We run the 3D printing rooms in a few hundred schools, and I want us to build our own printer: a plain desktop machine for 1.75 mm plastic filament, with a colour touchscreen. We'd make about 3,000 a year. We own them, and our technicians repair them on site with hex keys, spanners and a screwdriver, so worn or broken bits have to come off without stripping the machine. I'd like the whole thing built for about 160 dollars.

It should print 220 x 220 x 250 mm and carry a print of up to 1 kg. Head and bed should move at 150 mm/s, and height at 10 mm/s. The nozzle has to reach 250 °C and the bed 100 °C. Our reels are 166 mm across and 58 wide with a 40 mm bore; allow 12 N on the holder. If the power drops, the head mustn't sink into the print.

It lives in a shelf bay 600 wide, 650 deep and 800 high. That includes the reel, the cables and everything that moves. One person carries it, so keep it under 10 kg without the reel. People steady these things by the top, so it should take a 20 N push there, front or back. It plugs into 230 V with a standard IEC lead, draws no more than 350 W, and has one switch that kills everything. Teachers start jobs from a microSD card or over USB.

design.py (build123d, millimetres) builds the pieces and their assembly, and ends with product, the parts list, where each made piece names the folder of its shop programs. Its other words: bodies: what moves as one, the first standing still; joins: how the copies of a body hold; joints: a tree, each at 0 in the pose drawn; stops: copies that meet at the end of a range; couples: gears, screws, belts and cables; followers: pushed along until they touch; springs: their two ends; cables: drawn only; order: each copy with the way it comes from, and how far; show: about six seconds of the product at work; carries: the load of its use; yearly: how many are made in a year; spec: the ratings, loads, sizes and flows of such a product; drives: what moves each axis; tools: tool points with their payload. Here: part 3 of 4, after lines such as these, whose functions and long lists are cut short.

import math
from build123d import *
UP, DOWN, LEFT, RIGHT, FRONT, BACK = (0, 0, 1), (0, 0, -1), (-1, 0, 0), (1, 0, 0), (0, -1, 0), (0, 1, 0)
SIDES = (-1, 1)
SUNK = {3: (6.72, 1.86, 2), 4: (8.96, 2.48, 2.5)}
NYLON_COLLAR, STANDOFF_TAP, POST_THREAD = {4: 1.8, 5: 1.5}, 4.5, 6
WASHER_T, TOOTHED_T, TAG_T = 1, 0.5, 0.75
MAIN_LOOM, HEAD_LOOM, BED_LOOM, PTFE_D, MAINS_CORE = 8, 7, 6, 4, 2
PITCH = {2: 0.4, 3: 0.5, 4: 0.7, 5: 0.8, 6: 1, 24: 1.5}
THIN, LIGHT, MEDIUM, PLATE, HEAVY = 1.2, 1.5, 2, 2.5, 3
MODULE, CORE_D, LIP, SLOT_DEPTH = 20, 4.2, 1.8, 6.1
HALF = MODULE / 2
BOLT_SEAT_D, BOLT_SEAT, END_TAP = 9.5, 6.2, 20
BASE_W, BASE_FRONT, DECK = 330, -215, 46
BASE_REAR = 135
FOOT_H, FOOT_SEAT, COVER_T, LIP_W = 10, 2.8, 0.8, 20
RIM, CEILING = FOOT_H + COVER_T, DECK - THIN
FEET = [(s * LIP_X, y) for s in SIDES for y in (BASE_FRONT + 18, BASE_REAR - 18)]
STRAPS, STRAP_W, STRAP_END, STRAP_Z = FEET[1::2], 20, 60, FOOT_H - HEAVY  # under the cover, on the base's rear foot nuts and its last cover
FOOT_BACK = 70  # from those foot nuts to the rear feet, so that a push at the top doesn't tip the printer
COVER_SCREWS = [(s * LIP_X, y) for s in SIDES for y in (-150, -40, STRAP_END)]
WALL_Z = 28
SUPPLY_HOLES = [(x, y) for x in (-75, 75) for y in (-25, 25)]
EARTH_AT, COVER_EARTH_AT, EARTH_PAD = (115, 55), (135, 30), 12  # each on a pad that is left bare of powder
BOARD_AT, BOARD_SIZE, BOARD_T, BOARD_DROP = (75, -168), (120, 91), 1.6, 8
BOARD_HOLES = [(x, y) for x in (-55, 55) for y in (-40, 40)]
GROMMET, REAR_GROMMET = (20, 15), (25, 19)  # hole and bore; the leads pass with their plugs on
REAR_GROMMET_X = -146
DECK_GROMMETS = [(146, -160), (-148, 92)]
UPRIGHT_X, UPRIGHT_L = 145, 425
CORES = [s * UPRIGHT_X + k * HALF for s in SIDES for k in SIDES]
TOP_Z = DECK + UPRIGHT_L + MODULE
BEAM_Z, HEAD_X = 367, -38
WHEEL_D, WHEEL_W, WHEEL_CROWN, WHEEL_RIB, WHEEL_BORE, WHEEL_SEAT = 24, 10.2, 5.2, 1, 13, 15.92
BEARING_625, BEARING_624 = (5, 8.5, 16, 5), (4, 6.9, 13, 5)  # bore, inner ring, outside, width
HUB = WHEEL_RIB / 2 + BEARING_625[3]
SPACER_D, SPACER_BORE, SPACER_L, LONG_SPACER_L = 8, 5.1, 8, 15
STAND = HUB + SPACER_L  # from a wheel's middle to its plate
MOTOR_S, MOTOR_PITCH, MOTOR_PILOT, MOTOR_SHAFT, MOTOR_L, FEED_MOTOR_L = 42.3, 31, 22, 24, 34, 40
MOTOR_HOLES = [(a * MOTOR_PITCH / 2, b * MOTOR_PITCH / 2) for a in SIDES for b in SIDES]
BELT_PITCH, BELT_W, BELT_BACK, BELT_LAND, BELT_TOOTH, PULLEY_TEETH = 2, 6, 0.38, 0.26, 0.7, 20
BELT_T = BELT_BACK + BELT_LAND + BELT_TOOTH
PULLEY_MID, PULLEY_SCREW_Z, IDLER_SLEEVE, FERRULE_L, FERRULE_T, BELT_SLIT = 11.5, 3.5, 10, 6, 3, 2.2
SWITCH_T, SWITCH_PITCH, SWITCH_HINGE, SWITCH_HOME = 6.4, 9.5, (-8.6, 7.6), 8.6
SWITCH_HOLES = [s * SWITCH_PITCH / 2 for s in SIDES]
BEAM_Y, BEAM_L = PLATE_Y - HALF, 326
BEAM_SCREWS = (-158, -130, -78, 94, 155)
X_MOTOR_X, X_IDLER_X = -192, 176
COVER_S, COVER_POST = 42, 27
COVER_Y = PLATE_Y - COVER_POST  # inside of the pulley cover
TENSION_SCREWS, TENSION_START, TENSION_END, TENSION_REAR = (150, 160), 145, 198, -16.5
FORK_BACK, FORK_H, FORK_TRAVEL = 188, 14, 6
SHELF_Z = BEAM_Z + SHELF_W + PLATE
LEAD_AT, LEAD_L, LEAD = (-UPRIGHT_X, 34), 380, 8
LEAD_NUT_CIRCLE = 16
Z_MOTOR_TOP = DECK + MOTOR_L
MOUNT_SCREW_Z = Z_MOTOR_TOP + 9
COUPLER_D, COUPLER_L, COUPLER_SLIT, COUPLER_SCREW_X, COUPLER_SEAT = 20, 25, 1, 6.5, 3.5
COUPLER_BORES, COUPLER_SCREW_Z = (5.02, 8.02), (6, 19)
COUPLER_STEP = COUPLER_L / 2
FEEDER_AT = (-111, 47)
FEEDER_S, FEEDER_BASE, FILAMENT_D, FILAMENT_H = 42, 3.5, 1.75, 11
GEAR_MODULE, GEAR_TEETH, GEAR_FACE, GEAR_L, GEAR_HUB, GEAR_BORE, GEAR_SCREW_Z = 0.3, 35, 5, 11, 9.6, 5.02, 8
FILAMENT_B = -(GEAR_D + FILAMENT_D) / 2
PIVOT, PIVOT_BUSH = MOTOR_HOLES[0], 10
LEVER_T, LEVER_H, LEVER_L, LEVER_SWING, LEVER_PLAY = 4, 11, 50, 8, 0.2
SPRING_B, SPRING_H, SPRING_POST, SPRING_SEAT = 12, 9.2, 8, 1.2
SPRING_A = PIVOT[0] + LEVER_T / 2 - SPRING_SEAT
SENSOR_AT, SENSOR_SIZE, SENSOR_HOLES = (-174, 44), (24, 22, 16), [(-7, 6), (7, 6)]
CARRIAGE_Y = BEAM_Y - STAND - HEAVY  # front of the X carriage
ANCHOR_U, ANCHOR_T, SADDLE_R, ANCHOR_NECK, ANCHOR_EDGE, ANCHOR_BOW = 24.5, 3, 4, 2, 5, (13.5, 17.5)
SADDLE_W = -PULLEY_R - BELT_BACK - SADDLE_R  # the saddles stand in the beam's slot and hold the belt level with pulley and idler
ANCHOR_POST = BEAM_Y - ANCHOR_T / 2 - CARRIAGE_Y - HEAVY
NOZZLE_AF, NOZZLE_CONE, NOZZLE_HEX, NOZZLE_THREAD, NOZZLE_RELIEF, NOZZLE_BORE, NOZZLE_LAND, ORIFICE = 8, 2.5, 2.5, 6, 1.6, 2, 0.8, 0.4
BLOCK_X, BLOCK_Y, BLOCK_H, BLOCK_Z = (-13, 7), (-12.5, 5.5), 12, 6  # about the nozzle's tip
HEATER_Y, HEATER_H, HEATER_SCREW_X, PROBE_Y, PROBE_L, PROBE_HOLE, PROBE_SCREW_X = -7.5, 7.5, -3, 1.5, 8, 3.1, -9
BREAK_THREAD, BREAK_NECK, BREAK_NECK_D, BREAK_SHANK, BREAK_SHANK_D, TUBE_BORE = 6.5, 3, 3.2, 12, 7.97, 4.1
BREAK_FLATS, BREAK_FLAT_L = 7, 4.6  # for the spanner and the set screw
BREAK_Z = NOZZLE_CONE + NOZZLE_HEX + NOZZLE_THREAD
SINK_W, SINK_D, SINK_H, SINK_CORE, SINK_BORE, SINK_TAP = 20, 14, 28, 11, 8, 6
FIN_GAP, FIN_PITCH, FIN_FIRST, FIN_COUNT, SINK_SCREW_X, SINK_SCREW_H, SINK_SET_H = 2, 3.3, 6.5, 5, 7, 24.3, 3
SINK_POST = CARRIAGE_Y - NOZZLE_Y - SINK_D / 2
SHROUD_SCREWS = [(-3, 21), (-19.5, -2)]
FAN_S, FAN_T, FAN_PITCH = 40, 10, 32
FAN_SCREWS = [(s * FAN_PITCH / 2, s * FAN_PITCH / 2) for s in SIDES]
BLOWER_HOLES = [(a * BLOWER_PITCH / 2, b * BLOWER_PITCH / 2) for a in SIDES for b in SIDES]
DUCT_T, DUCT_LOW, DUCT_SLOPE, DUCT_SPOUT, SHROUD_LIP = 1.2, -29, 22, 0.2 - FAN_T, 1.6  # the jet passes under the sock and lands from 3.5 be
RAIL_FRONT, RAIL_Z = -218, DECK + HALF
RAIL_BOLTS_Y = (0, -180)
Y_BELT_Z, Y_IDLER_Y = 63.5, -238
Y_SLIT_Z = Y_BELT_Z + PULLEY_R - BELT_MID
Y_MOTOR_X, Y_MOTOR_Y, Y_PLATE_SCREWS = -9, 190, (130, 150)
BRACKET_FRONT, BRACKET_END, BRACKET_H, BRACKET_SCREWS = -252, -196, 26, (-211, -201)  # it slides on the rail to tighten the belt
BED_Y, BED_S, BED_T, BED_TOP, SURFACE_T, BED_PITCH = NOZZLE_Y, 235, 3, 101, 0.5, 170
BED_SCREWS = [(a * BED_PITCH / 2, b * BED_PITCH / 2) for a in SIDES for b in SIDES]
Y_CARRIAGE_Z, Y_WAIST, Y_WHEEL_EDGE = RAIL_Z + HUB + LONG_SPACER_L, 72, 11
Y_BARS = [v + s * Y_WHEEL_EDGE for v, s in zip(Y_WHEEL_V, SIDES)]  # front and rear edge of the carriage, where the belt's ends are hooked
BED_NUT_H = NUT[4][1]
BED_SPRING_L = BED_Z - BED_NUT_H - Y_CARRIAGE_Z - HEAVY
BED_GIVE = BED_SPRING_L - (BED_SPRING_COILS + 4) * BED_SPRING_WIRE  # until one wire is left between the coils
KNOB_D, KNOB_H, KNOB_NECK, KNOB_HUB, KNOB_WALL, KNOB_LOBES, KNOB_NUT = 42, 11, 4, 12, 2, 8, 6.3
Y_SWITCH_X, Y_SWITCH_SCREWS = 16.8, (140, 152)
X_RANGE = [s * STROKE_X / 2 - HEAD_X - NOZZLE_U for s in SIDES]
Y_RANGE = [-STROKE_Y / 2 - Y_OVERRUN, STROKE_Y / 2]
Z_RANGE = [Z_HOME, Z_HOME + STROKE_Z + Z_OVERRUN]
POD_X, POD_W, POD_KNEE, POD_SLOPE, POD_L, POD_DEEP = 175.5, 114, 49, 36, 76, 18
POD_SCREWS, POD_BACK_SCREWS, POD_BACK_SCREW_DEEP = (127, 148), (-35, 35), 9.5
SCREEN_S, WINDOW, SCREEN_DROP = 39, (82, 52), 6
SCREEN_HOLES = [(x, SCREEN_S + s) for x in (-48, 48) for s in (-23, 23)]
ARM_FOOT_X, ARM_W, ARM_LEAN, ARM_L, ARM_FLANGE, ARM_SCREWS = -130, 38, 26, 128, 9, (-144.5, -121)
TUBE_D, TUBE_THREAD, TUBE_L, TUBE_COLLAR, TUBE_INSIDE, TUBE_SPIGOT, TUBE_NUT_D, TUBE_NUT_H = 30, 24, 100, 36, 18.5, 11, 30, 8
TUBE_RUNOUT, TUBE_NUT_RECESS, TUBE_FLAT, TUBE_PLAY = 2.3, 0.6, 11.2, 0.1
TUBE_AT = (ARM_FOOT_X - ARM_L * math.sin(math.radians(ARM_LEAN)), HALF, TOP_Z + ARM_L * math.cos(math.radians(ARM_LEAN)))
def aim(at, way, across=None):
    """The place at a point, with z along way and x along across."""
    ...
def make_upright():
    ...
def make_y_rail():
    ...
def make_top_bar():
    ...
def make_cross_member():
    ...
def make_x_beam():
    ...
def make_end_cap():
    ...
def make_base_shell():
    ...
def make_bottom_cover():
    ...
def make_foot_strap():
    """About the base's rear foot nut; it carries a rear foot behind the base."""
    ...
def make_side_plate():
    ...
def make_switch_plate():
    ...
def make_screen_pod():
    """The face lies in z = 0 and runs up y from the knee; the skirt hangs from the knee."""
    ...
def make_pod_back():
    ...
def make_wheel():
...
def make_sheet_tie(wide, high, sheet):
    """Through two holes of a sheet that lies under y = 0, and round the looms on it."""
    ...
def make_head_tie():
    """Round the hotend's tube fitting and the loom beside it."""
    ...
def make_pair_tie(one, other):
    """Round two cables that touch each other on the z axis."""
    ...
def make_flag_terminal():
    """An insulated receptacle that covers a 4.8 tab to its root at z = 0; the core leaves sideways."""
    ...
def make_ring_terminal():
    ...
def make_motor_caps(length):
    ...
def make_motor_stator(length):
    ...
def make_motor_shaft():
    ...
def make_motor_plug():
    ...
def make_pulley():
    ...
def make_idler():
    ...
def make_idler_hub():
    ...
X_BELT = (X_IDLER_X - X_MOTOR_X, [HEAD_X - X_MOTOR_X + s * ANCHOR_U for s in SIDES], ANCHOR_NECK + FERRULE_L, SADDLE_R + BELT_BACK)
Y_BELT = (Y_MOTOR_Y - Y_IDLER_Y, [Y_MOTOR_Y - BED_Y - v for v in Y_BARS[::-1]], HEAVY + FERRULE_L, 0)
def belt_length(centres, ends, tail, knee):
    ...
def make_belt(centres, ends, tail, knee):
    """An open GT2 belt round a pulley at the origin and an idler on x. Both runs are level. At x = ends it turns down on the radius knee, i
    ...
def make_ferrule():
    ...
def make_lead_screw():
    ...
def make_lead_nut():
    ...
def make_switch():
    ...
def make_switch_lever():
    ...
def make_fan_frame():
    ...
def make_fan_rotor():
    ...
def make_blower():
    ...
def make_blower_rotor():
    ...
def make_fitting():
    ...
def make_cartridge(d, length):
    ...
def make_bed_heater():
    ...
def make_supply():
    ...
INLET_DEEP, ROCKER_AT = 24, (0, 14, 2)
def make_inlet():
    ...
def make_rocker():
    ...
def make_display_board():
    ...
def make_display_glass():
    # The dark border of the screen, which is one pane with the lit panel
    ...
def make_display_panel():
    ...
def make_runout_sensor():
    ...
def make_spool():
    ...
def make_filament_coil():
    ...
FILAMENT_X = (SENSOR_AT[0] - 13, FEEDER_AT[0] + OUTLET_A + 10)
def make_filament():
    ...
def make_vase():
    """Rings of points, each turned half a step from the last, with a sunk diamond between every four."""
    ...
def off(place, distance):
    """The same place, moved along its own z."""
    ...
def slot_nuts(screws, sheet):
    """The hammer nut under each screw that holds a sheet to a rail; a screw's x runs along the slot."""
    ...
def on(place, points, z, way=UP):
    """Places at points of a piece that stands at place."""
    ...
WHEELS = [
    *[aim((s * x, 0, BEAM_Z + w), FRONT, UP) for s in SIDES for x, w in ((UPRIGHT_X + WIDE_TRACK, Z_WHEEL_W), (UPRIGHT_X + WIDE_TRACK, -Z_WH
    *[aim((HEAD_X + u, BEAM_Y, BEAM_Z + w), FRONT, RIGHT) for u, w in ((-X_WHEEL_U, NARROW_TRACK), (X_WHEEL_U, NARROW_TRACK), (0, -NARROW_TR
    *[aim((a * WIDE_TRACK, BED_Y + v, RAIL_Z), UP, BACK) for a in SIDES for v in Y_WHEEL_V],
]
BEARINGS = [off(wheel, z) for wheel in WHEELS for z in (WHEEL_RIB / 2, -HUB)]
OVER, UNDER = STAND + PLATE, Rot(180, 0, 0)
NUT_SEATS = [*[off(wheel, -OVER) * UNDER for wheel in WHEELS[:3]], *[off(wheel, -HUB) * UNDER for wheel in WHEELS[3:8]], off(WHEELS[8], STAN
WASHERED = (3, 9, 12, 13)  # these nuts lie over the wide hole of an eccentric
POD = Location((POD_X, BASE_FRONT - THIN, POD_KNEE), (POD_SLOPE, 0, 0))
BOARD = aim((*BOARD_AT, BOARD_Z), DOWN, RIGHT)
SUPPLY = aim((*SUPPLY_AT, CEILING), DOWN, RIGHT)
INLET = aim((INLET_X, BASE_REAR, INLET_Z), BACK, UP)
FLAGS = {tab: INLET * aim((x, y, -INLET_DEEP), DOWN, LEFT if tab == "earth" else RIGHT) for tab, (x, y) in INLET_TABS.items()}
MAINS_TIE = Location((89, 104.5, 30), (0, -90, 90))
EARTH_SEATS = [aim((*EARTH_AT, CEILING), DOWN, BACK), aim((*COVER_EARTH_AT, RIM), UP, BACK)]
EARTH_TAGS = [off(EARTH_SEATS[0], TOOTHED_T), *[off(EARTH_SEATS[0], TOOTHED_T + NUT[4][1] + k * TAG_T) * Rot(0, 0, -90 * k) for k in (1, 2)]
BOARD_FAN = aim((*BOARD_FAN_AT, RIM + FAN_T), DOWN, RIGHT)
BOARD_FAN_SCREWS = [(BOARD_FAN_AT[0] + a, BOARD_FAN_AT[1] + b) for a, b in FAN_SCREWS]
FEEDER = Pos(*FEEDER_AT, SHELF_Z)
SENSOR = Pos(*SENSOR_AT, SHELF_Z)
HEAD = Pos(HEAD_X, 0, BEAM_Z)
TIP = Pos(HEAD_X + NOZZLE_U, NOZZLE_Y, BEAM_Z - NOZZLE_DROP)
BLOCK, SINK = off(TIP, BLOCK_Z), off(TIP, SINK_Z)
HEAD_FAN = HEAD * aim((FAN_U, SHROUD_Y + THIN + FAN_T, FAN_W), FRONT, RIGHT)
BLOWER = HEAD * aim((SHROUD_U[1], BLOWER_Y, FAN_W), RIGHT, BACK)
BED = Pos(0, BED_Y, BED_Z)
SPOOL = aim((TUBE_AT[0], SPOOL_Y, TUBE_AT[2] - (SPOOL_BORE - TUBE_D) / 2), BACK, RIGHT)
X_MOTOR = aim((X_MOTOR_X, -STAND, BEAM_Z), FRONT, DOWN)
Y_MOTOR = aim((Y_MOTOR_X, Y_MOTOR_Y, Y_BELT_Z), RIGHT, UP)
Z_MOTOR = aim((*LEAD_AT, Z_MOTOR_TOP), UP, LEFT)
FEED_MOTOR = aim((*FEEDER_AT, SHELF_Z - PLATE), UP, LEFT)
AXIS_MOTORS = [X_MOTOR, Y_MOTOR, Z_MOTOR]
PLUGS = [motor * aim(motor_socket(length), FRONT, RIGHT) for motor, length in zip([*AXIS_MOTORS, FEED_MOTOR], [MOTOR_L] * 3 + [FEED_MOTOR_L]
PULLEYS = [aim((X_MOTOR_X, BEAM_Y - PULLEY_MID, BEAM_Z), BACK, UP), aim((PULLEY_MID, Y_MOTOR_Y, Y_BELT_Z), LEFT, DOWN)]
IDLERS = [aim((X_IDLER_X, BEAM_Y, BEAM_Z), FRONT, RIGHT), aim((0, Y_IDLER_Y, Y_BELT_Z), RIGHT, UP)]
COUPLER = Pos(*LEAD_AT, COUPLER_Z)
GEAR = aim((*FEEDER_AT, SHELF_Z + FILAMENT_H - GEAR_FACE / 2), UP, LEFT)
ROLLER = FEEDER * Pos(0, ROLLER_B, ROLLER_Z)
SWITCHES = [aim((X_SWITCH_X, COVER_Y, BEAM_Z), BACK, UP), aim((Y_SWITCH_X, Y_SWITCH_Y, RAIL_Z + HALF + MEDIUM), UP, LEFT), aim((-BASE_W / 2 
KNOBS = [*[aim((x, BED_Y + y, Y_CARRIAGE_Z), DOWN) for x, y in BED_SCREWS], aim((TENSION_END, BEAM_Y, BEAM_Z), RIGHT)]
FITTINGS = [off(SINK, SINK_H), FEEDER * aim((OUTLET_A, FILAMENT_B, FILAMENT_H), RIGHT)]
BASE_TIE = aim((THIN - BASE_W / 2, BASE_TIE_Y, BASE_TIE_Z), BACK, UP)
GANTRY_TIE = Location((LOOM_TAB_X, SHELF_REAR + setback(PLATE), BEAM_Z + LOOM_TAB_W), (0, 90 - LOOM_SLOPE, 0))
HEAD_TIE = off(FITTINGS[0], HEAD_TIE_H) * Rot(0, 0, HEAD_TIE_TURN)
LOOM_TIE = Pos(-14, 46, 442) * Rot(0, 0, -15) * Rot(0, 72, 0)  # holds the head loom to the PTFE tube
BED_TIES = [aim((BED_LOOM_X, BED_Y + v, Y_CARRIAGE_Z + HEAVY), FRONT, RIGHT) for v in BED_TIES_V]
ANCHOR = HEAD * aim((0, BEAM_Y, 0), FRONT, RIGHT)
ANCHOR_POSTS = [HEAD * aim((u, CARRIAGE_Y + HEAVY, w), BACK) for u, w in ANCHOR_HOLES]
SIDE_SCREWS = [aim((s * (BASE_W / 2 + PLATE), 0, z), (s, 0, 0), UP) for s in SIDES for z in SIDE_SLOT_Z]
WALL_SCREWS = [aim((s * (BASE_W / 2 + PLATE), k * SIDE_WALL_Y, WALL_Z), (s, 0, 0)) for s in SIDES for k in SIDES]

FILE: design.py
Y_PLATE_BOLTS = [aim((-MODULE - MEDIUM, y, RAIL_Z), LEFT, BACK) for y in Y_PLATE_SCREWS]
BRACKET_BOLTS = [aim((s * (MODULE + MEDIUM), y, RAIL_Z), (s, 0, 0), BACK) for s in SIDES for y in BRACKET_SCREWS]
Y_SWITCH_BOLTS = [aim((HALF, y, RAIL_Z + HALF + MEDIUM), UP, BACK) for y in Y_SWITCH_SCREWS]
TENSION_BOLTS = [aim((x, BEAM_Y - HALF - MEDIUM, BEAM_Z), FRONT, RIGHT) for x in TENSION_SCREWS]
MOUNT_BOLTS = [aim((-UPRIGHT_X + s * HALF, HALF + LIGHT, MOUNT_SCREW_Z), BACK) for s in SIDES]
ARM_BOLTS = [aim((x, 0, TOP_Z + MEDIUM), UP, RIGHT) for x in ARM_SCREWS]

if __name__ == "__main__":
    upright, end_cap, foot, grommet, tag = make_upright(), make_end_cap(), make_foot(), make_grommet(*GROMMET), make_ring_terminal()
    wheel, inner, outer, hand_wheel = make_wheel(), make_inner_ring(BEARING_625), make_outer_ring(BEARING_625), make_hand_wheel()
    caps, stator, shaft, plug = make_motor_caps(MOTOR_L), make_motor_stator(MOTOR_L), make_motor_shaft(), make_motor_plug()
    pulley, idler, idler_hub, ferrule, fitting = make_pulley(), make_idler(), make_idler_hub(), make_ferrule(), make_fitting()
    switch, switch_lever, fan_frame, fan_rotor, bed_spring = make_switch(), make_switch_lever(), make_fan_frame(), make_fan_rotor(), make_bed_spring()
    spacer, eccentric_spacer, long_spacer, long_eccentric = make_sleeve(SPACER_BORE, SPACER_D, SPACER_L), make_eccentric(), make_sleeve(SPACER_BORE, SPACER_D, LONG_SPACER_L), make_long_eccentric()
    slot_nut, clinch_m3, clinch_m4, lock_m4, lock_m5 = make_slot_nut(4), make_clinch_nut(3), make_clinch_nut(4), make_nut(4, True), make_nut(5, True)
    m3x5, m3x6, m4x6, m4x8, m5x30 = make_button_screw(3, 5), make_button_screw(3, 6), make_button_screw(4, 6), make_button_screw(4, 8), make_button_screw(5, 30)
    assembly = Compound(children=[
        Location() * make_base_shell(),  # Base shell-1
        Pos(0, 0, FOOT_H) * make_bottom_cover(),  # Bottom cover-1
        *[Pos(x, y, FOOT_H) * foot for x, y in FEET[::2]],  # Foot
        *[Pos(x, y + FOOT_BACK, STRAP_Z) * make_foot(STRAP_Z) for x, y in STRAPS],  # Rear foot
        *[aim((x, y, FOOT_H - FOOT_SEAT), DOWN) * m4x8 for x, y in FEET[::2]],  # Foot screw
        *[aim((x, y + FOOT_BACK, STRAP_Z - FOOT_SEAT), DOWN) * m4x8 for x, y in STRAPS],  # Foot screw
        *[Pos(x, y, STRAP_Z) * make_foot_strap() for x, y in STRAPS],  # Foot strap
        *[Pos(x, y + FOOT_BACK, FOOT_H) * clinch_m4 for x, y in STRAPS],  # Strap nut
        *[aim((x, y, STRAP_Z), DOWN) * m4x8 for x, y in STRAPS],  # Strap screw
        *[aim((x, STRAP_END, STRAP_Z), DOWN) * make_button_screw(3, 8) for x, y in STRAPS],  # Strap end screw
        *[aim((x, y, FOOT_H), DOWN) * m3x6 for x, y in COVER_SCREWS if y < STRAP_END],  # Cover screw
        *[Pos(x, y, RIM + THIN) * clinch_m3 for x, y in COVER_SCREWS],  # Cover nut
        *[Pos(x, y, RIM + THIN) * clinch_m4 for x, y in FEET],  # Foot nut
        *[off(screw, -PLATE - THIN) * UNDER * clinch_m4 for screw in WALL_SCREWS],  # Wall nut
        *[aim((x, BASE_FRONT + THIN, WALL_Z), BACK) * clinch_m4 for x in POD_SCREWS],  # Pod nut
        *[Pos(x, y, DECK) * grommet for x, y in DECK_GROMMETS],  # Grommet
        aim((REAR_GROMMET_X, BASE_REAR, WALL_Z), BACK) * make_grommet(*REAR_GROMMET),  # Rear grommet-1
        INLET * make_inlet(),  # Inlet-1
        INLET * Pos(0, ROCKER_AT[1], 0) * make_rocker(),  # Rocker-1
        *[place * make_flag_terminal() for place in FLAGS.values()],  # Flag terminal
        MAINS_TIE * make_pair_tie(MAINS_CORE, MAINS_CORE),  # Mains tie-1
        aim((*EARTH_AT, DECK), DOWN) * make_stud(4, 15),  # Earth stud-1
        *[place * make_toothed_washer() for place in EARTH_SEATS],  # Toothed washer
        *[place * tag for place in EARTH_TAGS],  # Earth terminal
        off(EARTH_TAGS[0], TAG_T) * make_nut(4),  # Main earth nut-1
        *[off(place, TAG_T) * lock_m4 for place in EARTH_TAGS[2:]],  # Earth nut
        aim((*COVER_EARTH_AT, FOOT_H), DOWN) * m4x8,  # Earth screw-1
        BASE_TIE * make_sheet_tie(MAIN_LOOM, MAIN_LOOM + BED_LOOM, THIN),  # Base tie-1
        GANTRY_TIE * make_sheet_tie(HEAD_LOOM, HEAD_LOOM, PLATE),  # Gantry tie-1
        HEAD_TIE * make_head_tie(),  # Head tie-1
        LOOM_TIE * make_pair_tie(PTFE_D, HEAD_LOOM),  # Loom tie-1
        *[place * make_sheet_tie(BED_LOOM, BED_LOOM, HEAVY) for place in BED_TIES],  # Bed tie
        SUPPLY * make_supply(),  # Power supply-1
        *[place * make_button_screw(4, 5) for place in on(SUPPLY, SUPPLY_HOLES, -THIN, DOWN)],  # Supply screw
        *[place * make_standoff(BOARD_DROP) for place in on(BOARD, BOARD_HOLES, -BOARD_DROP)],  # Board standoff
        BOARD * make_mainboard(),  # Mainboard-1
        *[place * m3x5 for place in on(BOARD, BOARD_HOLES, BOARD_T)],  # Board screw
        *[place * fan_frame for place in (HEAD_FAN, BOARD_FAN)],  # Fan frame
        *[place * fan_rotor for place in (HEAD_FAN, BOARD_FAN)],  # Fan rotor
        *[aim((x, y, FOOT_H), DOWN) * make_button_screw(3, 14) for x, y in BOARD_FAN_SCREWS],  # Board fan screw
        *[Pos(x, y, RIM + FAN_T) * make_nut(3) for x, y in BOARD_FAN_SCREWS],  # Board fan nut
        POD * make_screen_pod(),  # Screen pod-1
        POD * make_pod_back(),  # Pod back-1
        *[place * make_standoff(SCREEN_DROP) for place in on(POD, SCREEN_HOLES, 0, DOWN)],  # Display standoff
        POD * make_display_board(),  # Display board-1
        POD * make_display_glass(),  # Display glass-1
        POD * make_display_panel(),  # Display panel-1
        *[place * m3x5 for place in on(POD, SCREEN_HOLES, -SCREEN_DROP - BOARD_T, DOWN)],  # Display screw
        *[POD * aim((x, POD_L, -POD_BACK_SCREW_DEEP), BACK) * m3x6 for x in POD_BACK_SCREWS],  # Pod back screw
        *[POD * aim((x, POD_L - THIN - LIGHT, -POD_BACK_SCREW_DEEP), FRONT) * clinch_m3 for x in POD_BACK_SCREWS],  # Pod back nut
        *[aim((x, BASE_FRONT - THIN, WALL_Z), FRONT) * m4x6 for x in POD_SCREWS],  # Pod screw
        Pos(0, 0, CEILING - HALF) * UNDER * make_cross_member(),  # Cross member-1
        *[Pos(s * UPRIGHT_X, 0, DECK) * upright for s in SIDES],  # Upright
        *[aim((x, 0, CEILING - MODULE + BOLT_SEAT), DOWN) * make_cap_screw(5, 30) for x in CORES],  # Upright bolt
        Pos(0, 0, TOP_Z - HALF) * make_top_bar(),  # Top bar-1
        *[Pos(x, 0, TOP_Z - BOLT_SEAT) * make_cap_screw(5, 30) for x in CORES],  # Top bolt
        *[aim((s * BASE_W / 2, 0, TOP_Z - HALF), (-s, 0, 0), UP) * end_cap for s in SIDES],  # End cap
        aim((-BASE_W / 2 - PLATE, 0, 0), RIGHT, BACK) * make_switch_plate(),  # Switch plate-1
        aim((BASE_W / 2, 0, 0), RIGHT, BACK) * make_side_plate(),  # Side plate-1
        *[place * m4x8 for place in SIDE_SCREWS],  # Side screw
        *[place * slot_nut for place in slot_nuts(SIDE_SCREWS, PLATE)],  # Side slot nut
        *[place * m4x8 for place in WALL_SCREWS],  # Wall screw
        Pos(ARM_FOOT_X, HALF, TOP_Z) * make_spool_arm(),  # Spool arm-1
        *[place * m4x6 for place in ARM_BOLTS],  # Arm screw
        *[place * slot_nut for place in slot_nuts(ARM_BOLTS, MEDIUM)],  # Arm slot nut
        aim(TUBE_AT, BACK, LEFT) * make_spool_tube(),  # Spool tube-1
        off(aim(TUBE_AT, FRONT), MEDIUM) * make_spool_nut(),  # Spool nut-1
        SPOOL * make_spool(),  # Spool-1
        SPOOL * make_filament_coil(),  # Filament coil-1
        *[place * wheel for place in WHEELS],  # Wheel
        *[place * outer for place in BEARINGS],  # Bearing outer ring
        *[place * inner for place in BEARINGS],  # Bearing inner ring
        *[off(place, -WHEEL_RIB / 2) * make_sleeve(5, SPACER_D, WHEEL_RIB) for place in WHEELS],  # Wheel shim
        *[off(WHEELS[k], HUB) * spacer for k in (0, 1, 3, 4, 6, 7)],  # Spacer
        *[off(place, -STAND) * spacer for place in WHEELS[:3]],  # Spacer
        *[off(WHEELS[k], HUB) * eccentric_spacer for k in (2, 5, 8)],  # Eccentric
        *[off(place, HUB) * long_spacer for place in WHEELS[9:11]],  # Long spacer
        *[off(place, HUB) * long_eccentric for place in WHEELS[11:]],  # Long eccentric
        *[off(place, OVER) * make_button_screw(5, 40) for place in WHEELS[:3]],  # Long axle
        *[off(place, OVER) * m5x30 for place in WHEELS[3:6]],  # Axle
        *[off(place, STAND + HEAVY) * m5x30 for place in WHEELS[6:8]],  # Axle
        off(WHEELS[8], -HUB) * UNDER * m5x30,  # Axle
        *[off(place, -HUB) * UNDER * make_button_screw(5, 40) for place in WHEELS[9:]],  # Bed axle
        *[NUT_SEATS[k - 1] * make_sleeve(5.3, 10, WASHER_T) for k in WASHERED],  # Axle washer
        *[off(place, WASHER_T if k in WASHERED else 0) * lock_m5 for k, place in enumerate(NUT_SEATS, 1)],  # Axle nut
        *[place * caps for place in AXIS_MOTORS],  # Motor caps
        *[place * stator for place in AXIS_MOTORS],  # Motor stator
        *[place * shaft for place in AXIS_MOTORS],  # Motor shaft
        FEED_MOTOR * make_motor_caps(FEED_MOTOR_L),  # Feed motor caps-1
        FEED_MOTOR * make_motor_stator(FEED_MOTOR_L),  # Feed motor stator-1
        FEED_MOTOR * shaft,  # Feed motor shaft-1
        *[place * plug for place in PLUGS],  # Motor plug
        *[place * pulley for place in PULLEYS],  # Pulley
        *[place * off(aim((0, 0, PULLEY_SCREW_Z), way), reach) * make_set_screw(3, 5) for place in PULLEYS for way, reach in ((BACK, 7), (RIGHT, 7.5))],  # Pulley screw
        *[place * idler for place in IDLERS],  # Idler
        *[place * idler_hub for place in IDLERS],  # Idler hub
        *[place * switch for place in SWITCHES],  # Home switch
        *[place * switch_lever for place in SWITCHES],  # Switch lever
        *[SWITCHES[0] * aim((k, 0, -LIGHT), DOWN) * make_cap_screw(2, 10) for k in SWITCH_HOLES],  # Switch screw
        *[place * Pos(k, 0, SWITCH_T) * make_cap_screw(2, 10) for place in SWITCHES[1:] for k in SWITCH_HOLES],  # Switch screw
        *[SWITCHES[0] * Pos(k, 0, SWITCH_T) * make_nut(2) for k in SWITCH_HOLES],  # Switch nut
        aim((0, RAIL_FRONT, RAIL_Z), BACK, RIGHT) * make_y_rail(),  # Y rail-1
        *[aim((s * HALF, RAIL_BOLTS_Y[0], CEILING - MODULE + BOLT_SEAT), DOWN) * make_cap_screw(5, 30) for s in SIDES],  # Rail bolt
        *[aim((s * HALF, RAIL_BOLTS_Y[1], CEILING), DOWN) * make_button_screw(5, 16) for s in SIDES],  # Rail screw
        Pos(0, 0, DECK) * make_y_idler_bracket(),  # Y idler bracket-1
        *[place * m4x6 for place in BRACKET_BOLTS],  # Bracket screw
        *[place * slot_nut for place in slot_nuts(BRACKET_BOLTS, MEDIUM)],  # Bracket slot nut
        off(IDLERS[1], MODULE + MEDIUM) * make_cap_screw(4, 50),  # Y idler axle-1

        *[off(IDLERS[1], z) * make_sleeve(4.2, 8, MODULE - IDLER_SLEEVE / 2) for z in (-MODULE, IDLER_SLEEVE / 2)],  # Idler spacer
        off(IDLERS[1], -MODULE - MEDIUM) * UNDER * lock_m4,  # Y idler nut-1
        Pos(0, 0, Y_BELT_Z) * make_y_motor_plate(),  # Y motor plate-1
        *[place * m4x6 for place in Y_PLATE_BOLTS],  # Y plate screw
        *[place * slot_nut for place in slot_nuts(Y_PLATE_BOLTS, MEDIUM)],  # Y plate slot nut
        *[place * m3x6 for place in on(Y_MOTOR, MOTOR_HOLES, MEDIUM)],  # Y motor screw
        Pos(0, 0, RAIL_Z + HALF) * make_y_switch_plate(),  # Y switch plate-1
        *[place * m4x6 for place in Y_SWITCH_BOLTS],  # Y switch plate screw
        *[place * slot_nut for place in slot_nuts(Y_SWITCH_BOLTS, MEDIUM)],  # Y switch slot nut
        aim((0, Y_MOTOR_Y, Y_BELT_Z), RIGHT, FRONT) * make_belt(*Y_BELT),  # Y belt-1
        aim((X_MOTOR_X, BEAM_Y, BEAM_Z), FRONT, RIGHT) * make_belt(*X_BELT),  # X belt-1
        *[ANCHOR * aim((s * (ANCHOR_U - SADDLE_R - BELT_T / 2), SADDLE_W - ANCHOR_NECK, 0), FRONT, UP) * ferrule for s in SIDES],  # Ferrule
        *[aim((0, BED_Y + v - s * HEAVY, Y_SLIT_Z), (0, -s, 0), RIGHT) * ferrule for s, v in zip(SIDES, Y_BARS)],  # Ferrule
        Pos(0, BED_Y, Y_CARRIAGE_Z) * make_y_carriage(),  # Y carriage-1
        *[place * bed_spring for place in on(BED, BED_SCREWS, -BED_NUT_H - BED_SPRING_L)],  # Bed spring
        BED * make_bed_plate(),  # Bed plate-1
        BED * make_bed_heater(),  # Bed heater-1
        off(BED, BED_T) * make_print_surface(),  # Print surface-1
        *[place * make_sunk_screw(4, 40) for place in on(BED, BED_SCREWS, BED_T)],  # Bed screw
        *[place * make_nut(4) for place in on(BED, BED_SCREWS, 0, DOWN)],  # Bed nut
        *[place * hand_wheel for place in KNOBS],  # Hand wheel
        *[off(place, KNOB_NUT) * make_nut(4) for place in KNOBS],  # Hand wheel nut
        Pos(0, BED_Y, BED_TOP) * make_vase(),  # Vase-1
        Pos(*LEAD_AT, Z_MOTOR_TOP) * make_z_motor_mount(),  # Z motor mount-1
        *[place * m3x5 for place in on(Z_MOTOR, MOTOR_HOLES, LIGHT)],  # Z motor screw
        *[place * make_button_screw(4, 16) for place in MOUNT_BOLTS],  # Mount screw
        COUPLER * make_coupler(),  # Coupler-1
        *[COUPLER * aim((COUPLER_SCREW_X, COUPLER_SEAT, z), BACK) * make_cap_screw(3, 10) for z in COUPLER_SCREW_Z],  # Coupler screw
        off(COUPLER, COUPLER_STEP) * make_lead_screw(),  # Lead screw-1
        Pos(*LEAD_AT, SHELF_Z - PLATE) * make_lead_nut(),  # Lead nut-1
        *[Pos(LEAD_AT[0] + s * LEAD_NUT_CIRCLE / 2, LEAD_AT[1], SHELF_Z) * m3x6 for s in SIDES],  # Lead nut screw
        Pos(-UPRIGHT_X, -STAND, BEAM_Z) * make_left_plate(),  # Left plate-1
        Pos(UPRIGHT_X, -STAND, BEAM_Z) * make_right_plate(),  # Right plate-1
        Pos(-UPRIGHT_X, 0, BEAM_Z) * make_feeder_bracket(),  # Feeder bracket-1
        aim((0, BEAM_Y, BEAM_Z), BACK, RIGHT) * make_x_beam(),  # X beam-1
        *[aim((x, -STAND, BEAM_Z), BACK) * make_button_screw(4, 16) for x in BEAM_SCREWS],  # Beam screw
        Pos(X_MOTOR_X, COVER_Y, BEAM_Z) * make_pulley_cover(),  # Pulley cover-1
        *[place * make_hexagon_post(COVER_POST) for place in on(X_MOTOR, MOTOR_HOLES, PLATE)],  # Cover post
        *[place * m3x6 for place in on(X_MOTOR, MOTOR_HOLES, PLATE + COVER_POST + LIGHT)],  # Pulley cover screw
        Pos(0, 0, BEAM_Z) * make_tensioner_housing(),  # Tensioner housing-1
        *[place * m4x6 for place in TENSION_BOLTS],  # Tensioner screw
        *[place * slot_nut for place in slot_nuts(TENSION_BOLTS, MEDIUM)],  # Tensioner slot nut
        Pos(X_IDLER_X, BEAM_Y, BEAM_Z) * make_tensioner_fork(),  # Tensioner fork-1
        aim((FORK_BACK, BEAM_Y, BEAM_Z), RIGHT) * make_stud(4, 20),  # Tensioner stud-1
        off(IDLERS[0], IDLER_SLEEVE / 2 + MEDIUM) * make_cap_screw(4, 16),  # X idler axle-1
        off(IDLERS[0], -IDLER_SLEEVE / 2 - MEDIUM) * UNDER * clinch_m4,  # X idler nut-1
        FEEDER * make_feeder_body(),  # Feeder body-1
        *[place * make_button_screw(3, 10) for place in on(FEEDER, MOTOR_HOLES[2:], FEEDER_BASE)],  # Feeder screw
        FEEDER * Pos(*MOTOR_HOLES[1], FEEDER_BASE) * make_sunk_screw(3, 10),  # Feeder flush screw-1
        FEEDER * make_feeder_lever(),  # Feeder lever-1
        FEEDER * Pos(*PIVOT, FEEDER_BASE) * make_sleeve(3.2, 6, PIVOT_BUSH),  # Pivot bush-1
        FEEDER * Pos(*PIVOT, FEEDER_BASE + PIVOT_BUSH) * make_sleeve(3.2, 7, 0.5),  # Pivot washer-1
        FEEDER * Pos(*PIVOT, FEEDER_BASE + PIVOT_BUSH + 0.5) * make_button_screw(3, 20),  # Pivot screw-1
        FEEDER * aim((SPRING_A, SPRING_B, SPRING_H), RIGHT) * make_feeder_spring(),  # Feeder spring-1
        ROLLER * make_insert(4, 4),  # Roller insert-1
        ROLLER * make_inner_ring(BEARING_624),  # Roller inner ring-1
        ROLLER * make_outer_ring(BEARING_624),  # Roller outer ring-1
        off(ROLLER, BEARING_624[3]) * make_sleeve(4.3, 9, 0.8),  # Roller washer-1
        off(ROLLER, BEARING_624[3] + 0.8) * make_button_screw(4, 10),  # Roller screw-1
        GEAR * make_drive_gear(),  # Drive gear-1
        GEAR * aim((0, 5, GEAR_SCREW_Z), BACK) * make_set_screw(3, 3),  # Gear screw-1
        SENSOR * make_runout_sensor(),  # Run-out sensor-1
        *[place * make_button_screw(3, 20) for place in on(SENSOR, SENSOR_HOLES, SENSOR_SIZE[2] - 2)],  # Sensor screw
        *[place * make_nut(3) for place in on(SENSOR, SENSOR_HOLES, -PLATE, DOWN)],  # Sensor nut
        aim((FILAMENT_X[0], FEEDER_AT[1] + FILAMENT_B, SHELF_Z + FILAMENT_H), RIGHT) * make_filament(),  # Filament-1
        *[place * fitting for place in FITTINGS],  # Tube fitting
        FITTINGS[1] * make_insert(6, 6),  # Outlet insert-1
        HEAD * make_x_carriage(),  # X carriage-1
        ANCHOR * make_belt_anchor(),  # Belt anchor-1
        *[place * make_sleeve(3.2, 6, ANCHOR_POST) for place in ANCHOR_POSTS],  # Anchor post
        *[off(place, ANCHOR_POST + ANCHOR_T) * make_button_screw(3, 20) for place in ANCHOR_POSTS],  # Anchor screw
        SINK * make_heat_sink(),  # Heat sink-1
        *[SINK * aim((s * SINK_SCREW_X, SINK_D / 2, SINK_SCREW_H), BACK) * make_sleeve(3.2, 6, SINK_POST) for s in SIDES],  # Sink post
        *[SINK * aim((s * SINK_SCREW_X, -SINK_D / 2, SINK_SCREW_H), FRONT) * make_cap_screw(3, 22) for s in SIDES],  # Sink screw
        off(TIP, BREAK_Z) * make_heat_break(),  # Heat break-1
        BLOCK * make_heater_block(),  # Heater block-1
        TIP * make_nozzle(),  # Nozzle-1
        BLOCK * aim((BLOCK_X[0], HEATER_Y, HEATER_H), RIGHT) * make_cartridge(6, 20),  # Cartridge heater-1
        BLOCK * aim((BLOCK_X[0], PROBE_Y, HEATER_H), RIGHT) * make_cartridge(3, PROBE_L),  # Thermistor-1
        SINK * aim((0, -BREAK_FLATS / 2 - 4, SINK_SET_H), FRONT) * make_set_screw(3, 4),  # Hotend set screw
        *[BLOCK * aim((x, y, HEATER_H - r - 4), DOWN) * make_set_screw(3, 4) for x, y, r in ((HEATER_SCREW_X, HEATER_Y, 3), (PROBE_SCREW_X, PROBE_Y, 1.5))],  # Hotend set screw
        BLOCK * make_sock(),  # Sock-1
        HEAD * make_shroud(),  # Shroud-1
        *[HEAD * aim((u, CARRIAGE_Y - THIN, w), FRONT) * m3x5 for u, w in SHROUD_SCREWS],  # Shroud screw
        *[place * make_button_screw(3, 14) for place in on(HEAD_FAN, FAN_SCREWS, FAN_T + THIN)],  # Head fan screw
        *[place * make_nut(3) for place in on(HEAD_FAN, FAN_SCREWS, 0, DOWN)],  # Head fan nut
        BLOWER * make_blower(),  # Blower-1
        BLOWER * make_blower_rotor(),  # Blower rotor-1
        off(BLOWER, FAN_T) * make_air_duct(),  # Air duct-1
        *[place * make_cap_screw(2, 12) for place in on(BLOWER, BLOWER_HOLES[1::2], FAN_T)],  # Blower screw
        *[place * make_cap_screw(2, 14) for place in on(BLOWER, BLOWER_HOLES[::2], FAN_T + DUCT_T)],  # Duct screw
    ])


# ---------------------------------------------------------------- The product


def some(name, *numbers):
    return [f"{name}-{k}" for k in numbers]


def every(name, count):
    return some(name, *range(1, count + 1))


def one(*names):
    return [f"{name}-1" for name in names]


def at(place, x=0, y=0, z=0):
    """A point of a piece, in the product."""
    return [round(v, 3) for v in (place * Pos(x, y, z)).position]


def way_of(place, sign=1):
    return [round(sign * v, 4) for v in Plane(place).z_dir]


def thread(d, start, end, male=False):
    return {"male": male, "d": d, "pitch": PITCH[d], "from": list(start), "to": list(end)}


def made(name, material, finish, **more):
    return {name: {"folder": name.lower().replace(" ", "_"), "material": material, "finish": finish, **more}}


def bought(what, *names, **more):
    return {name: {"bought": what, **more} for name in names}


def unit(what, name, material, finish, grams, **more):
    return bought(what, name, material=material, finish=finish, grams=grams, **more)


STEEL, PROFILE, BLACK, BLACKENED = "steel DC01", "aluminium 6063-T6", "#2b2d2f paint", "blackened steel"
MOTOR, FEEDER_MOTOR = "stepper motor 42-34 (NEMA 17) with JST PH socket, 0.28 N m, 1 A", "stepper motor 42-40 (NEMA 17) with JST PH socket, 0.4 N m, 1 A"
LEAD_SET, IDLER = f"lead screw Tr8 x 8, four starts, {LEAD_L} long, with flanged brass nut", "GT2 idler, 20 teeth, 6 mm belt, on ball bearings, bore 4"
SWITCH, FAN, BLOWER_UNIT = "limit switch KW12 with lever, 5 A", "axial fan 4010, 24 V 2 W", "radial blower fan 4010, 24 V 2 W"
MAINS, DISPLAY, REEL = "IEC appliance inlet with switch and fuse, C14, 10 A, fuse T5 A, snap-in, 1.2 mm", "serial colour touch display module 3.5 inch, 5 V 1 W", "spool of PLA filament 1.75, 0.75 kg"
MOTOR_THREADS = [thread(3, (a, b, 0), (a, b, -4.5)) for a, b in MOTOR_HOLES]

PIECES = {}
for entry in (
    *[made(name, STEEL, BLACK) for name in ("Base shell", "Bottom cover", "Screen pod", "Pod back", "Side plate", "Switch plate", "Feeder bracket", "Pulley cover", "Tensioner housing", "Tensioner fork",
                                            "X carriage", "Shroud", "Y carriage", "Y idler bracket", "Y motor plate", "Y switch plate", "Z motor mount", "Foot strap")],
    *[made(name, "aluminium 5052-H32", BLACK) for name in ("Left plate", "Right plate")],
    *[made(name, PROFILE, "aluminium") for name in ("Upright", "Top bar", "Cross member", "X beam", "Y rail", "Heat sink")],
    made("Belt anchor", "aluminium 5052-H32", "aluminium"),
    made("Spool arm", "structural steel S355", BLACK),
    made("End cap", "TPE", "black rubber"),
    made("Hand wheel", "ABS", "black plastic"),
    *[made(name, "PA6-GF30", "black plastic") for name in ("Feeder body", "Feeder lever", "Air duct")],
    *[made(name, "stainless steel 303", "stainless steel") for name in ("Eccentric", "Long eccentric")],
    *[made(name, "spring steel", "#c9962e paint") for name in ("Bed spring", "Feeder spring")],
    made("Spool tube", "ABS", "black plastic", threads=[thread(TUBE_THREAD, (0, 0, -TUBE_SPIGOT), (0, 0, -TUBE_RUNOUT), True)]),
    made("Spool nut", "ABS", "black plastic", threads=[thread(TUBE_THREAD, (0, 0, TUBE_NUT_RECESS), (0, 0, TUBE_NUT_H))]),
    made("Wheel", "acetal (POM)", "black plastic"),
    made("Coupler", "aluminium 6061-T6", "aluminium"),
    made("Drive gear", "brass C360", "brass"),
    made("Heat break", "stainless steel 303", "stainless steel", threads=[thread(6, (0, 0, 0), (0, 0, BREAK_THREAD), True)]),
    made("Heater block", "aluminium 6061-T6", "aluminium", threads=[thread(6, (0, 0, 0), (0, 0, BLOCK_H))]),
    made("Nozzle", "brass C360", "brass", threads=[thread(6, (0, 0, BREAK_Z - NOZZLE_THREAD + NOZZLE_RELIEF), (0, 0, BREAK_Z), True)]),
    made("Sock", "silicone", "black rubber"),
    made("Bed plate", "aluminium 5052-H32", "aluminium"),
    made("Print surface", "PC", "#38393b plastic"),
    made("Mainboard", "FR4", "black plastic"),
    bought("ISO7380 M3x5", "Board screw", "Display screw", "Shroud screw", "Z motor screw", finish=BLACKENED),
    bought("ISO7380 M3x6", "Cover screw", "Pod back screw", "Y motor screw", "Lead nut screw", "Pulley cover screw", finish=BLACKENED),
    bought("ISO7380 M3x8", "Strap end screw", finish=BLACKENED),
    bought("ISO7380 M3x10", "Feeder screw", finish=BLACKENED),
    bought("ISO7380 M3x14", "Board fan screw", "Head fan screw", finish=BLACKENED),
    bought("ISO7380 M3x20", "Pivot screw", "Sensor screw", "Anchor screw", finish=BLACKENED),
    bought("ISO7380 M4x5", "Supply screw", finish=BLACKENED),
    bought("ISO7380 M4x6", "Pod screw", "Arm screw", "Bracket screw", "Y plate screw", "Y switch plate screw", "Tensioner screw", finish=BLACKENED),
    bought("ISO7380 M4x8", "Foot screw", "Strap screw", "Side screw", "Wall screw", finish=BLACKENED),
    bought("ISO7380 M4x8", "Earth screw", finish="zinc steel"),
    bought("ISO7380 M4x10", "Roller screw", finish=BLACKENED),
    bought("ISO7380 M4x16", "Beam screw", "Mount screw"),
    bought("ISO4762 M4x50", "Y idler axle", finish=BLACKENED),
    bought("ISO7380 M5x16", "Rail screw"),
    bought("ISO7380 M5x30", "Axle", finish=BLACKENED),
    bought("ISO7380 M5x40", "Long axle", "Bed axle", finish=BLACKENED),
    bought("ISO4762 M2x10", "Switch screw"),
    bought("ISO4762 M2x12", "Blower screw", finish=BLACKENED),
    bought("ISO4762 M2x14", "Duct screw", finish=BLACKENED),
    bought("ISO4762 M3x10", "Coupler screw"),
    bought("ISO4762 M3x22", "Sink screw"),
    bought("ISO4762 M4x16", "X idler axle"),
    bought("ISO4762 M5x30", "Upright bolt", "Top bolt", "Rail bolt"),
    bought("ISO10642 M3x10", "Feeder flush screw"),
    unit("countersunk socket screw M4 x 40, threaded to the head, DIN 7991", "Bed screw", "steel", "zinc steel", 4.2, threads=[thread(4, (0, 0, -SUNK[4][1]), (0, 0, -40), True)]),
    bought("ISO4026 M3x3", "Gear screw"),
    bought("ISO4026 M3x4", "Hotend set screw"),
    bought("ISO4026 M3x5", "Pulley screw"),
    bought("ISO4032 M2", "Switch nut"),
    bought("ISO4032 M3", "Board fan nut", "Head fan nut", "Sensor nut"),
    bought("ISO4032 M4", "Hand wheel nut", "Bed nut", "Main earth nut"),
    bought("ISO10511 M4", "Earth nut", "Y idler nut"),
    bought("ISO7040 M5", "Axle nut"),
    bought("ISO7089 M3", "Pivot washer"),
    bought("ISO7089 M4", "Roller washer"),
    bought("ISO7089 M5", "Axle washer"),
    unit("toothed lock washer M4, DIN 6797 A", "Toothed washer", "spring steel", "zinc steel", 0.1),
    bought("CLINCH M3", "Cover nut", "Pod back nut"),
    bought("CLINCH M4", "Foot nut", "Strap nut", "Wall nut", "Pod nut", "X idler nut"),
    bought("STUD M4x15", "Earth stud"),
    bought("STUD M4x20", "Tensioner stud"),
    bought("INSERT M4x4", "Roller insert"),
    bought("INSERT M6x6", "Outlet insert"),
    *[unit("cable tie 100 x 2.5", name, "pa6", "black plastic", 0.2, flexible=True) for name in ("Base tie", "Gantry tie", "Head tie", "Loom tie", "Bed tie", "Mains tie")],
    bought("BEARING 625", "Bearing inner ring", "Bearing outer ring"),
    bought("BEARING 624", "Roller inner ring", "Roller outer ring"),
    bought("hammer nut for profile 20, slot 6, M4, steel", "Side slot nut", "Arm slot nut", "Bracket slot nut", "Y plate slot nut", "Y switch slot nut", "Tensioner slot nut",
           material="mild steel", finish="zinc steel", grams=1.2, threads=[thread(4, (0, 0, 1.3), (0, 0, -3.1))]),
    unit(f"male-female hexagon standoff M3 x {COVER_POST} + {POST_THREAD}, 5.5 across flats, aluminium", "Cover post", "aluminium 6061", "black paint", 1.9,
         threads=[thread(3, (0, 0, 0), (0, 0, -POST_THREAD), True), thread(3, (0, 0, COVER_POST), (0, 0, COVER_POST - POST_THREAD))]),
    *[unit(f"blind self-clinching standoff M3 x {length}", name, "mild steel", BLACK, 0.5, threads=[thread(3, (0, 0, length), (0, 0, length - STANDOFF_TAP))])
      for name, length in (("Board standoff", BOARD_DROP), ("Display standoff", SCREEN_DROP))],
    *[unit(f"aluminium round spacer M{d} x {length:g}, plain, outside {outside}", name, "aluminium 6061", "aluminium", round(0.0021 * (outside**2 - d**2) * length, 1))
      for name, d, outside, length in (("Spacer", 5, SPACER_D, SPACER_L), ("Long spacer", 5, SPACER_D, LONG_SPACER_L), ("Idler spacer", 4, 8, MODULE - IDLER_SLEEVE / 2), ("Anchor post", 3, 6, ANCHOR_POST),
                                       ("Sink post", 3, 6, SINK_POST), ("Pivot bush", 3, 6, PIVOT_BUSH))],
    unit("precision shim 5 x 8 x 1, steel", "Wheel shim", "mild steel", "steel", 0.25),
    unit("rubber foot 20 x 10, screw hole M4, 9 kg", "Foot", "rubber", "black rubber", 3.4),
    unit("rubber foot 20 x 7, screw hole M4, 9 kg", "Rear foot", "rubber", "black rubber", 2.5),
    *[unit(f"rubber grommet for a {hole} mm hole, {hole} x {inside}, 1.2 mm panel", name, "rubber", "black rubber", grams, flexible=True)
      for name, (hole, inside), grams in (("Grommet", GROMMET, 1.8), ("Rear grommet", REAR_GROMMET, 2.5))],
    unit("fully insulated flag receptacle for a 4.8 x 0.8 tab, 300 V 10 A", "Flag terminal", "pa6", "red plastic", 0.8),
    unit("insulated ring terminal RV1.25-4", "Earth terminal", "copper, tinned", "tin", 0.6),
    unit(MOTOR, "Motor caps", "die-cast aluminium", "aluminium", 53, threads=MOTOR_THREADS),
    unit(MOTOR, "Motor stator", "laminated steel", "black paint", 163),
    unit(MOTOR, "Motor shaft", "stainless steel 303", "ground steel", 4),
    unit(FEEDER_MOTOR, "Feed motor caps", "die-cast aluminium", "aluminium", 53, threads=MOTOR_THREADS),
    unit(FEEDER_MOTOR, "Feed motor stator", "laminated steel", "black paint", 223),
    unit(FEEDER_MOTOR, "Feed motor shaft", "stainless steel 303", "ground steel", 4),
    unit("keyed plug JST PHR-6, 2 A", "Motor plug", "pa6", "white plastic", 0.4),
    unit("timing pulley GT2, 20 teeth, 6 mm belt, bore 5", "Pulley", "aluminium 6061", "aluminium", 6, threads=[thread(3, (2.5, 0, PULLEY_SCREW_Z), (8, 0, PULLEY_SCREW_Z)), thread(3, (0, 2.5, PULLEY_SCREW_Z), (0, 8, PULLEY_SCREW_Z))]),
    unit(IDLER, "Idler", "aluminium 6061", "aluminium", 3),
    unit(IDLER, "Idler hub", "bearing steel", "steel", 1.5),
    unit(f"timing belt round-tooth 2 mm, 6 wide, open, {belt_length(*X_BELT)} long", "X belt", "rubber", "black rubber", 5.6, flexible=True),
    unit(f"timing belt round-tooth 2 mm, 6 wide, open, {belt_length(*Y_BELT)} long", "Y belt", "rubber", "black rubber", 6, flexible=True),
    unit("brass crimp ferrule for a 6 mm belt", "Ferrule", "brass", "brass", 0.7),
    unit(LEAD_SET, "Lead screw", "stainless steel 304", "stainless steel", 115),
    unit(LEAD_SET, "Lead nut", "brass", "brass", 14, threads=[thread(3, (s * LEAD_NUT_CIRCLE / 2, 0, 0), (s * LEAD_NUT_CIRCLE / 2, 0, -3.5)) for s in SIDES]),
    unit(SWITCH, "Home switch", "pbt", "black plastic", 1.9),
    unit(SWITCH, "Switch lever", "stainless steel 301", "stainless steel", 0.2),
    unit(FAN, "Fan frame", "pbt, glass-filled", "black plastic", 10),
    unit(FAN, "Fan rotor", "pbt, glass-filled", "black plastic", 7),
    unit(BLOWER_UNIT, "Blower", "pbt, glass-filled", "black plastic", 9),
    unit(BLOWER_UNIT, "Blower rotor", "pbt, glass-filled", "dark grey plastic", 6),
    unit("pass-through push-in fitting M6 for 4 mm PTFE tube", "Tube fitting", "brass", "nickel", 7, threads=[thread(6, (0, 0, 0), (0, 0, -5), True)]),
    unit("cartridge heater 6 x 20, 24 V 40 W", "Cartridge heater", "stainless steel 304", "stainless steel", 3),
    unit("thermistor NTC 100k in a 3 x 8 sleeve, 300 C", "Thermistor", "stainless steel 304", "stainless steel", 0.4),
    unit("self-adhesive foil heater 215 x 215, 24 V 220 W, with NTC 100k thermistor and thermal fuse", "Bed heater", "polyimide and copper", "black plastic", 45),
    unit("enclosed power supply 24 V 350 W, 14.6 A, 215 x 115 x 30", "Power supply", "aluminium", "aluminium", 760, threads=[thread(4, (x, y, 0), (x, y, 5)) for x, y in SUPPLY_HOLES]),
    unit(MAINS, "Inlet", "pa6", "black plastic", 27),
    unit(MAINS, "Rocker", "pc", "red plastic", 1.5),
    unit(DISPLAY, "Display board", "FR4", "green plastic", 25),
    unit(DISPLAY, "Display glass", "glass", "#0c0c14 plastic", 12),
    unit(DISPLAY, "Display panel", "glass", "#f3e9ec plastic", 26),
    unit("filament run-out switch for 1.75 mm", "Run-out sensor", "ABS", "black plastic", 8),
    unit(REEL, "Spool", "PS", "#3a3c3d plastic", 150, prop=True),
    unit(REEL, "Filament coil", "PLA", "#e8b61c plastic", 650, prop=True),
    unit("PLA filament 1.75, the length that is in the feeder", "Filament", "PLA", "#f08060 plastic", 0.3, prop=True),
    unit("the print on the bed: a PLA vase", "Vase", "PLA", "#ff9a10 plastic", 150, prop=True),
):
    PIECES.update(entry)


def bearings(ring, *wheels):
    return some(f"Bearing {ring} ring", *[n for k in wheels for n in (2 * k - 1, 2 * k)])


def axle_parts(*wheels):
    return bearings("inner", *wheels) + some("Wheel shim", *wheels) + some("Axle nut", *wheels) + [f"Axle washer-{n}" for n, k in enumerate(WASHERED, 1) if k in wheels]


WHEEL_SETS = [("gantry", "z", "Upright-1", (1, 2, 3)), ("gantry", "z", "Upright-2", (4, 5, 6)), ("head", "x", "X beam-1", (7, 8, 9)), ("bed", "y", "Y rail-1", (10, 11, 12, 13))]
BODIES = {
    "frame": one("Base shell"),
    "bed": [*one("Y carriage"), *every("Bed spring", 4), *every("Bed tie", 2), *every("Bed axle", 4), *every("Long spacer", 2), *every("Long eccentric", 2), *some("Ferrule", 3, 4), *axle_parts(10, 11, 12, 13)],
    "plate": [*one("Bed plate", "Bed heater", "Print surface"), *every("Bed screw", 4), *every("Bed nut", 4), *every("Hand wheel", 4), *every("Hand wheel nut", 4)],
    "gantry": [*one("Left plate", "Right plate", "Feeder bracket", "X beam", "Pulley cover", "Motor caps", "Motor stator", "Feed motor caps", "Feed motor stator", "Home switch", "Idler hub", "X belt", "Lead nut",
                    "Tensioner housing", "Tensioner fork", "Tensioner stud", "X idler axle", "X idler nut", "Gantry tie", "Loom tie", "Outlet insert", "Feeder body", "Feeder flush screw", "Pivot bush", "Pivot washer", "Pivot screw", "Feeder spring", "Run-out sensor", "Filament"),
               *every("Beam screw", 5), *every("Cover post", 4), *every("Pulley cover screw", 4), *every("Switch screw", 2), *every("Lead nut screw", 2), *every("Tensioner screw", 2), *every("Tensioner slot nut", 2),
               *every("Feeder screw", 2), *every("Sensor screw", 2), *every("Sensor nut", 2), *every("Switch nut", 2), *some("Motor plug", 1, 4), "Hand wheel-5", "Hand wheel nut-5", "Tube fitting-2",
               *every("Long axle", 3), *every("Axle", 3), *some("Spacer", 1, 2, 3, 4, 7, 8, 9), *every("Eccentric", 2), *axle_parts(1, 2, 3, 4, 5, 6)],
    "head": [*one("X carriage", "Heat sink", "Heat break", "Heater block", "Nozzle", "Cartridge heater", "Thermistor", "Sock", "Shroud", "Fan frame", "Blower", "Air duct", "Tube fitting", "Head tie"),
             *every("Head fan nut", 2), "Belt anchor-1", *every("Anchor post", 2), *every("Anchor screw", 2),
             *every("Sink post", 2), *every("Sink screw", 2), *every("Hotend set screw", 3), *every("Shroud screw", 2), *every("Head fan screw", 2), *every("Blower screw", 2), *every("Duct screw", 2), *every("Ferrule", 2),
             *some("Axle", 4, 5, 6), *some("Spacer", 5, 6), "Eccentric-3", *axle_parts(7, 8, 9)],
    "x rotor": [*one("Motor shaft", "Pulley"), *some("Pulley screw", 1, 2)],
    "y rotor": ["Motor shaft-2", "Pulley-2", *some("Pulley screw", 3, 4)],
    "z rotor": ["Motor shaft-3", *one("Coupler", "Lead screw"), *every("Coupler screw", 2)],
    "feed rotor": one("Feed motor shaft", "Drive gear", "Gear screw"),
    "x idler": ["Idler-1"],
    "y idler": ["Idler-2"],
    "lever": one("Feeder lever", "Roller insert", "Roller inner ring", "Roller washer", "Roller screw"),
    "roller": one("Roller outer ring"),
    "head fan": ["Fan rotor-1"],
    "board fan": ["Fan rotor-2"],
    "blower": one("Blower rotor"),
    "rocker": one("Rocker"),
    "print": one("Vase"),
    **{f"{axis} switch": [f"Switch lever-{k}"] for k, axis in enumerate("xyz", 1)},
    **{f"wheel {k}": [f"Wheel-{k}", *bearings("outer", k)] for k in range(1, 14)},
}


def hinge(name, base, place, moves=None, **more):
    return {"name": name, "type": "hinge", "on": base, "moves": moves or name, "at": at(place), "axis": way_of(place), **more}


JOINTS = [
    {"name": "y", "type": "slide", "on": "frame", "moves": "bed", "at": [0, BED_Y, RAIL_Z], "axis": BACK, "range": Y_RANGE},
    {"name": "z", "type": "slide", "on": "frame", "moves": "gantry", "at": [-UPRIGHT_X, 0, BEAM_Z], "axis": UP, "range": Z_RANGE},  # the switch plate is set so that its switch trips as the nozzle reaches the bed
    {"name": "x", "type": "slide", "on": "gantry", "moves": "head", "at": [HEAD_X, BEAM_Y, BEAM_Z], "axis": RIGHT, "range": X_RANGE},  # each switch trips about 0.5 before its end of the range
    {"name": "bed float", "type": "slide", "on": "bed", "moves": "plate", "at": at(BED), "axis": UP, "range": [-BED_GIVE, 0]},  # it gives on its springs if the nozzle comes down too far
    {"name": "print", "type": "slide", "on": "plate", "moves": "print", "at": [0, BED_Y, BED_TOP], "axis": FRONT, "range": [0, 260], "loose": True},  # taken off before the axes home
    hinge("feed", "gantry", FEED_MOTOR, "feed rotor"),
    hinge("x rotor", "gantry", X_MOTOR), hinge("y rotor", "frame", Y_MOTOR), hinge("z rotor", "frame", Z_MOTOR),
    hinge("x idler", "gantry", IDLERS[0]), hinge("y idler", "frame", IDLERS[1]),
    hinge("lever", "gantry", FEEDER * aim((*PIVOT, FEEDER_BASE), DOWN), range=[0, LEVER_SWING]),
    hinge("roller", "lever", ROLLER),
    hinge("head fan", "head", HEAD_FAN), hinge("board fan", "frame", BOARD_FAN), hinge("blower", "head", BLOWER),
    hinge("rocker", "frame", INLET * aim(ROCKER_AT, BACK), range=[0, 18]),
    *[hinge(f"{axis} switch", base, place * aim((*SWITCH_HINGE, SWITCH_T / 2), DOWN), range=[0, 10.5]) for axis, base, place in zip("xyz", ("gantry", "frame", "frame"), SWITCHES)],
    *[hinge(f"wheel {k}", base, WHEELS[k - 1]) for base, _, _, wheels in WHEEL_SETS for k in wheels],
]

BELT_RATIO = 360 / (PULLEY_TEETH * BELT_PITCH)  # degrees a mm
COUPLES = [
    {"follows": "x rotor", "drive": "x", "ratio": BELT_RATIO, "between": ["Pulley-1", "Belt anchor-1"], "belt": "X belt-1"},
    {"follows": "y rotor", "drive": "y", "ratio": -BELT_RATIO, "between": ["Pulley-2", "Y carriage-1"], "belt": "Y belt-1"},
    {"follows": "z rotor", "drive": "z", "ratio": -360 / LEAD, "between": ["Lead screw-1", "Lead nut-1"], "unit": True},
    *[{"follows": f"wheel {k}", "drive": axis, "between": [f"Wheel-{k}", rail], "friction": True} for _, axis, rail, wheels in WHEEL_SETS for k in wheels],
]

JOINS = [
    *[[nut, "Base shell-1", "press"] for nut in (*every("Cover nut", 6), *every("Foot nut", 4), *every("Wall nut", 4), *every("Pod nut", 2), *every("Board standoff", 4), "Earth stud-1")],
    *[[standoff, "Screen pod-1", "press"] for standoff in every("Display standoff", 4)],
    *[[f"Strap nut-{k}", f"Foot strap-{k}", "press"] for k in (1, 2)],
    *[[piece, "Base shell-1", "snap"] for piece in (*every("Grommet", 2), "Rear grommet-1", "Inlet-1")],
    *[[flag, "Inlet-1", "press"] for flag in every("Flag terminal", 3)],  # each is pushed onto its tab
    *[[cap, "Top bar-1", "press"] for cap in every("End cap", 2)],
    *[[ring, f"Wheel-{k}", "press"] for k in range(1, 14) for ring in bearings("outer", k)],
    *[[f"Hand wheel nut-{k}", f"Hand wheel-{k}", "press"] for k in range(1, 6)],
    *[[plug, motor, "press"] for plug, motor in zip(every("Motor plug", 4), (*every("Motor caps", 3), "Feed motor caps-1"))],  # they latch, and pull out by hand
    ["Tensioner stud-1", "Tensioner fork-1", "press"], ["X idler nut-1", "Tensioner fork-1", "press"], *[[nut, "Pod back-1", "press"] for nut in every("Pod back nut", 2)],
    ["Roller insert-1", "Feeder lever-1", "press"], ["Outlet insert-1", "Feeder body-1", "press"],  # knurled and set in hot
    ["Sock-1", "Heater block-1", "snap"], ["Base tie-1", "Base shell-1", "tie"], ["Gantry tie-1", "Feeder bracket-1", "tie"], ["Head tie-1", "Tube fitting-1", "tie"],
    *[[tie, "Y carriage-1", "tie"] for tie in every("Bed tie", 2)],
    ["Coupler-1", "Motor shaft-3", "clamp"], ["Coupler-1", "Lead screw-1", "clamp"],
    ["Bed heater-1", "Bed plate-1", "glue"], ["Print surface-1", "Bed plate-1", "glue"],
    ["Spool-1", "Spool tube-1", "rests"], ["Filament coil-1", "Spool-1", "linked"],
]


def put(copies, way=None, travel=60, **more):
    step = {"put": [copies] if isinstance(copies, str) else copies, **more}
    return step if way is None else {**step, "from": list(way), "travel": travel}


def led(copies, *moves):
    """Put in by several straight moves, given from its place outward."""
    return put(copies, path=[list(move) for move in moves])


def group(name, *steps):
    return {"group": name, "steps": list(steps)}


def wheel_group(k):
    face, back = way_of(WHEELS[k - 1]), way_of(WHEELS[k - 1], -1)
    return group(f"wheel {k}", put(f"Wheel-{k}"), put([f"Bearing {ring} ring-{2 * k - 1}" for ring in ("outer", "inner")], face, 20), put(f"Wheel shim-{k}", back, 20),
                 put([f"Bearing {ring} ring-{2 * k}" for ring in ("outer", "inner")], back, 20))


def wheels_on(*numbers):
    return [f"@wheel {k}" for k in numbers]


def motor(k):
    return [f"Motor {part}-{k}" for part in ("caps", "stator", "shaft")]

def switch_unit(k):
    return [f"Home switch-{k}", f"Switch lever-{k}"]


POD_IN, POD_UP = way_of(POD, -1), way_of(POD * aim((0, 0, 0), BACK))
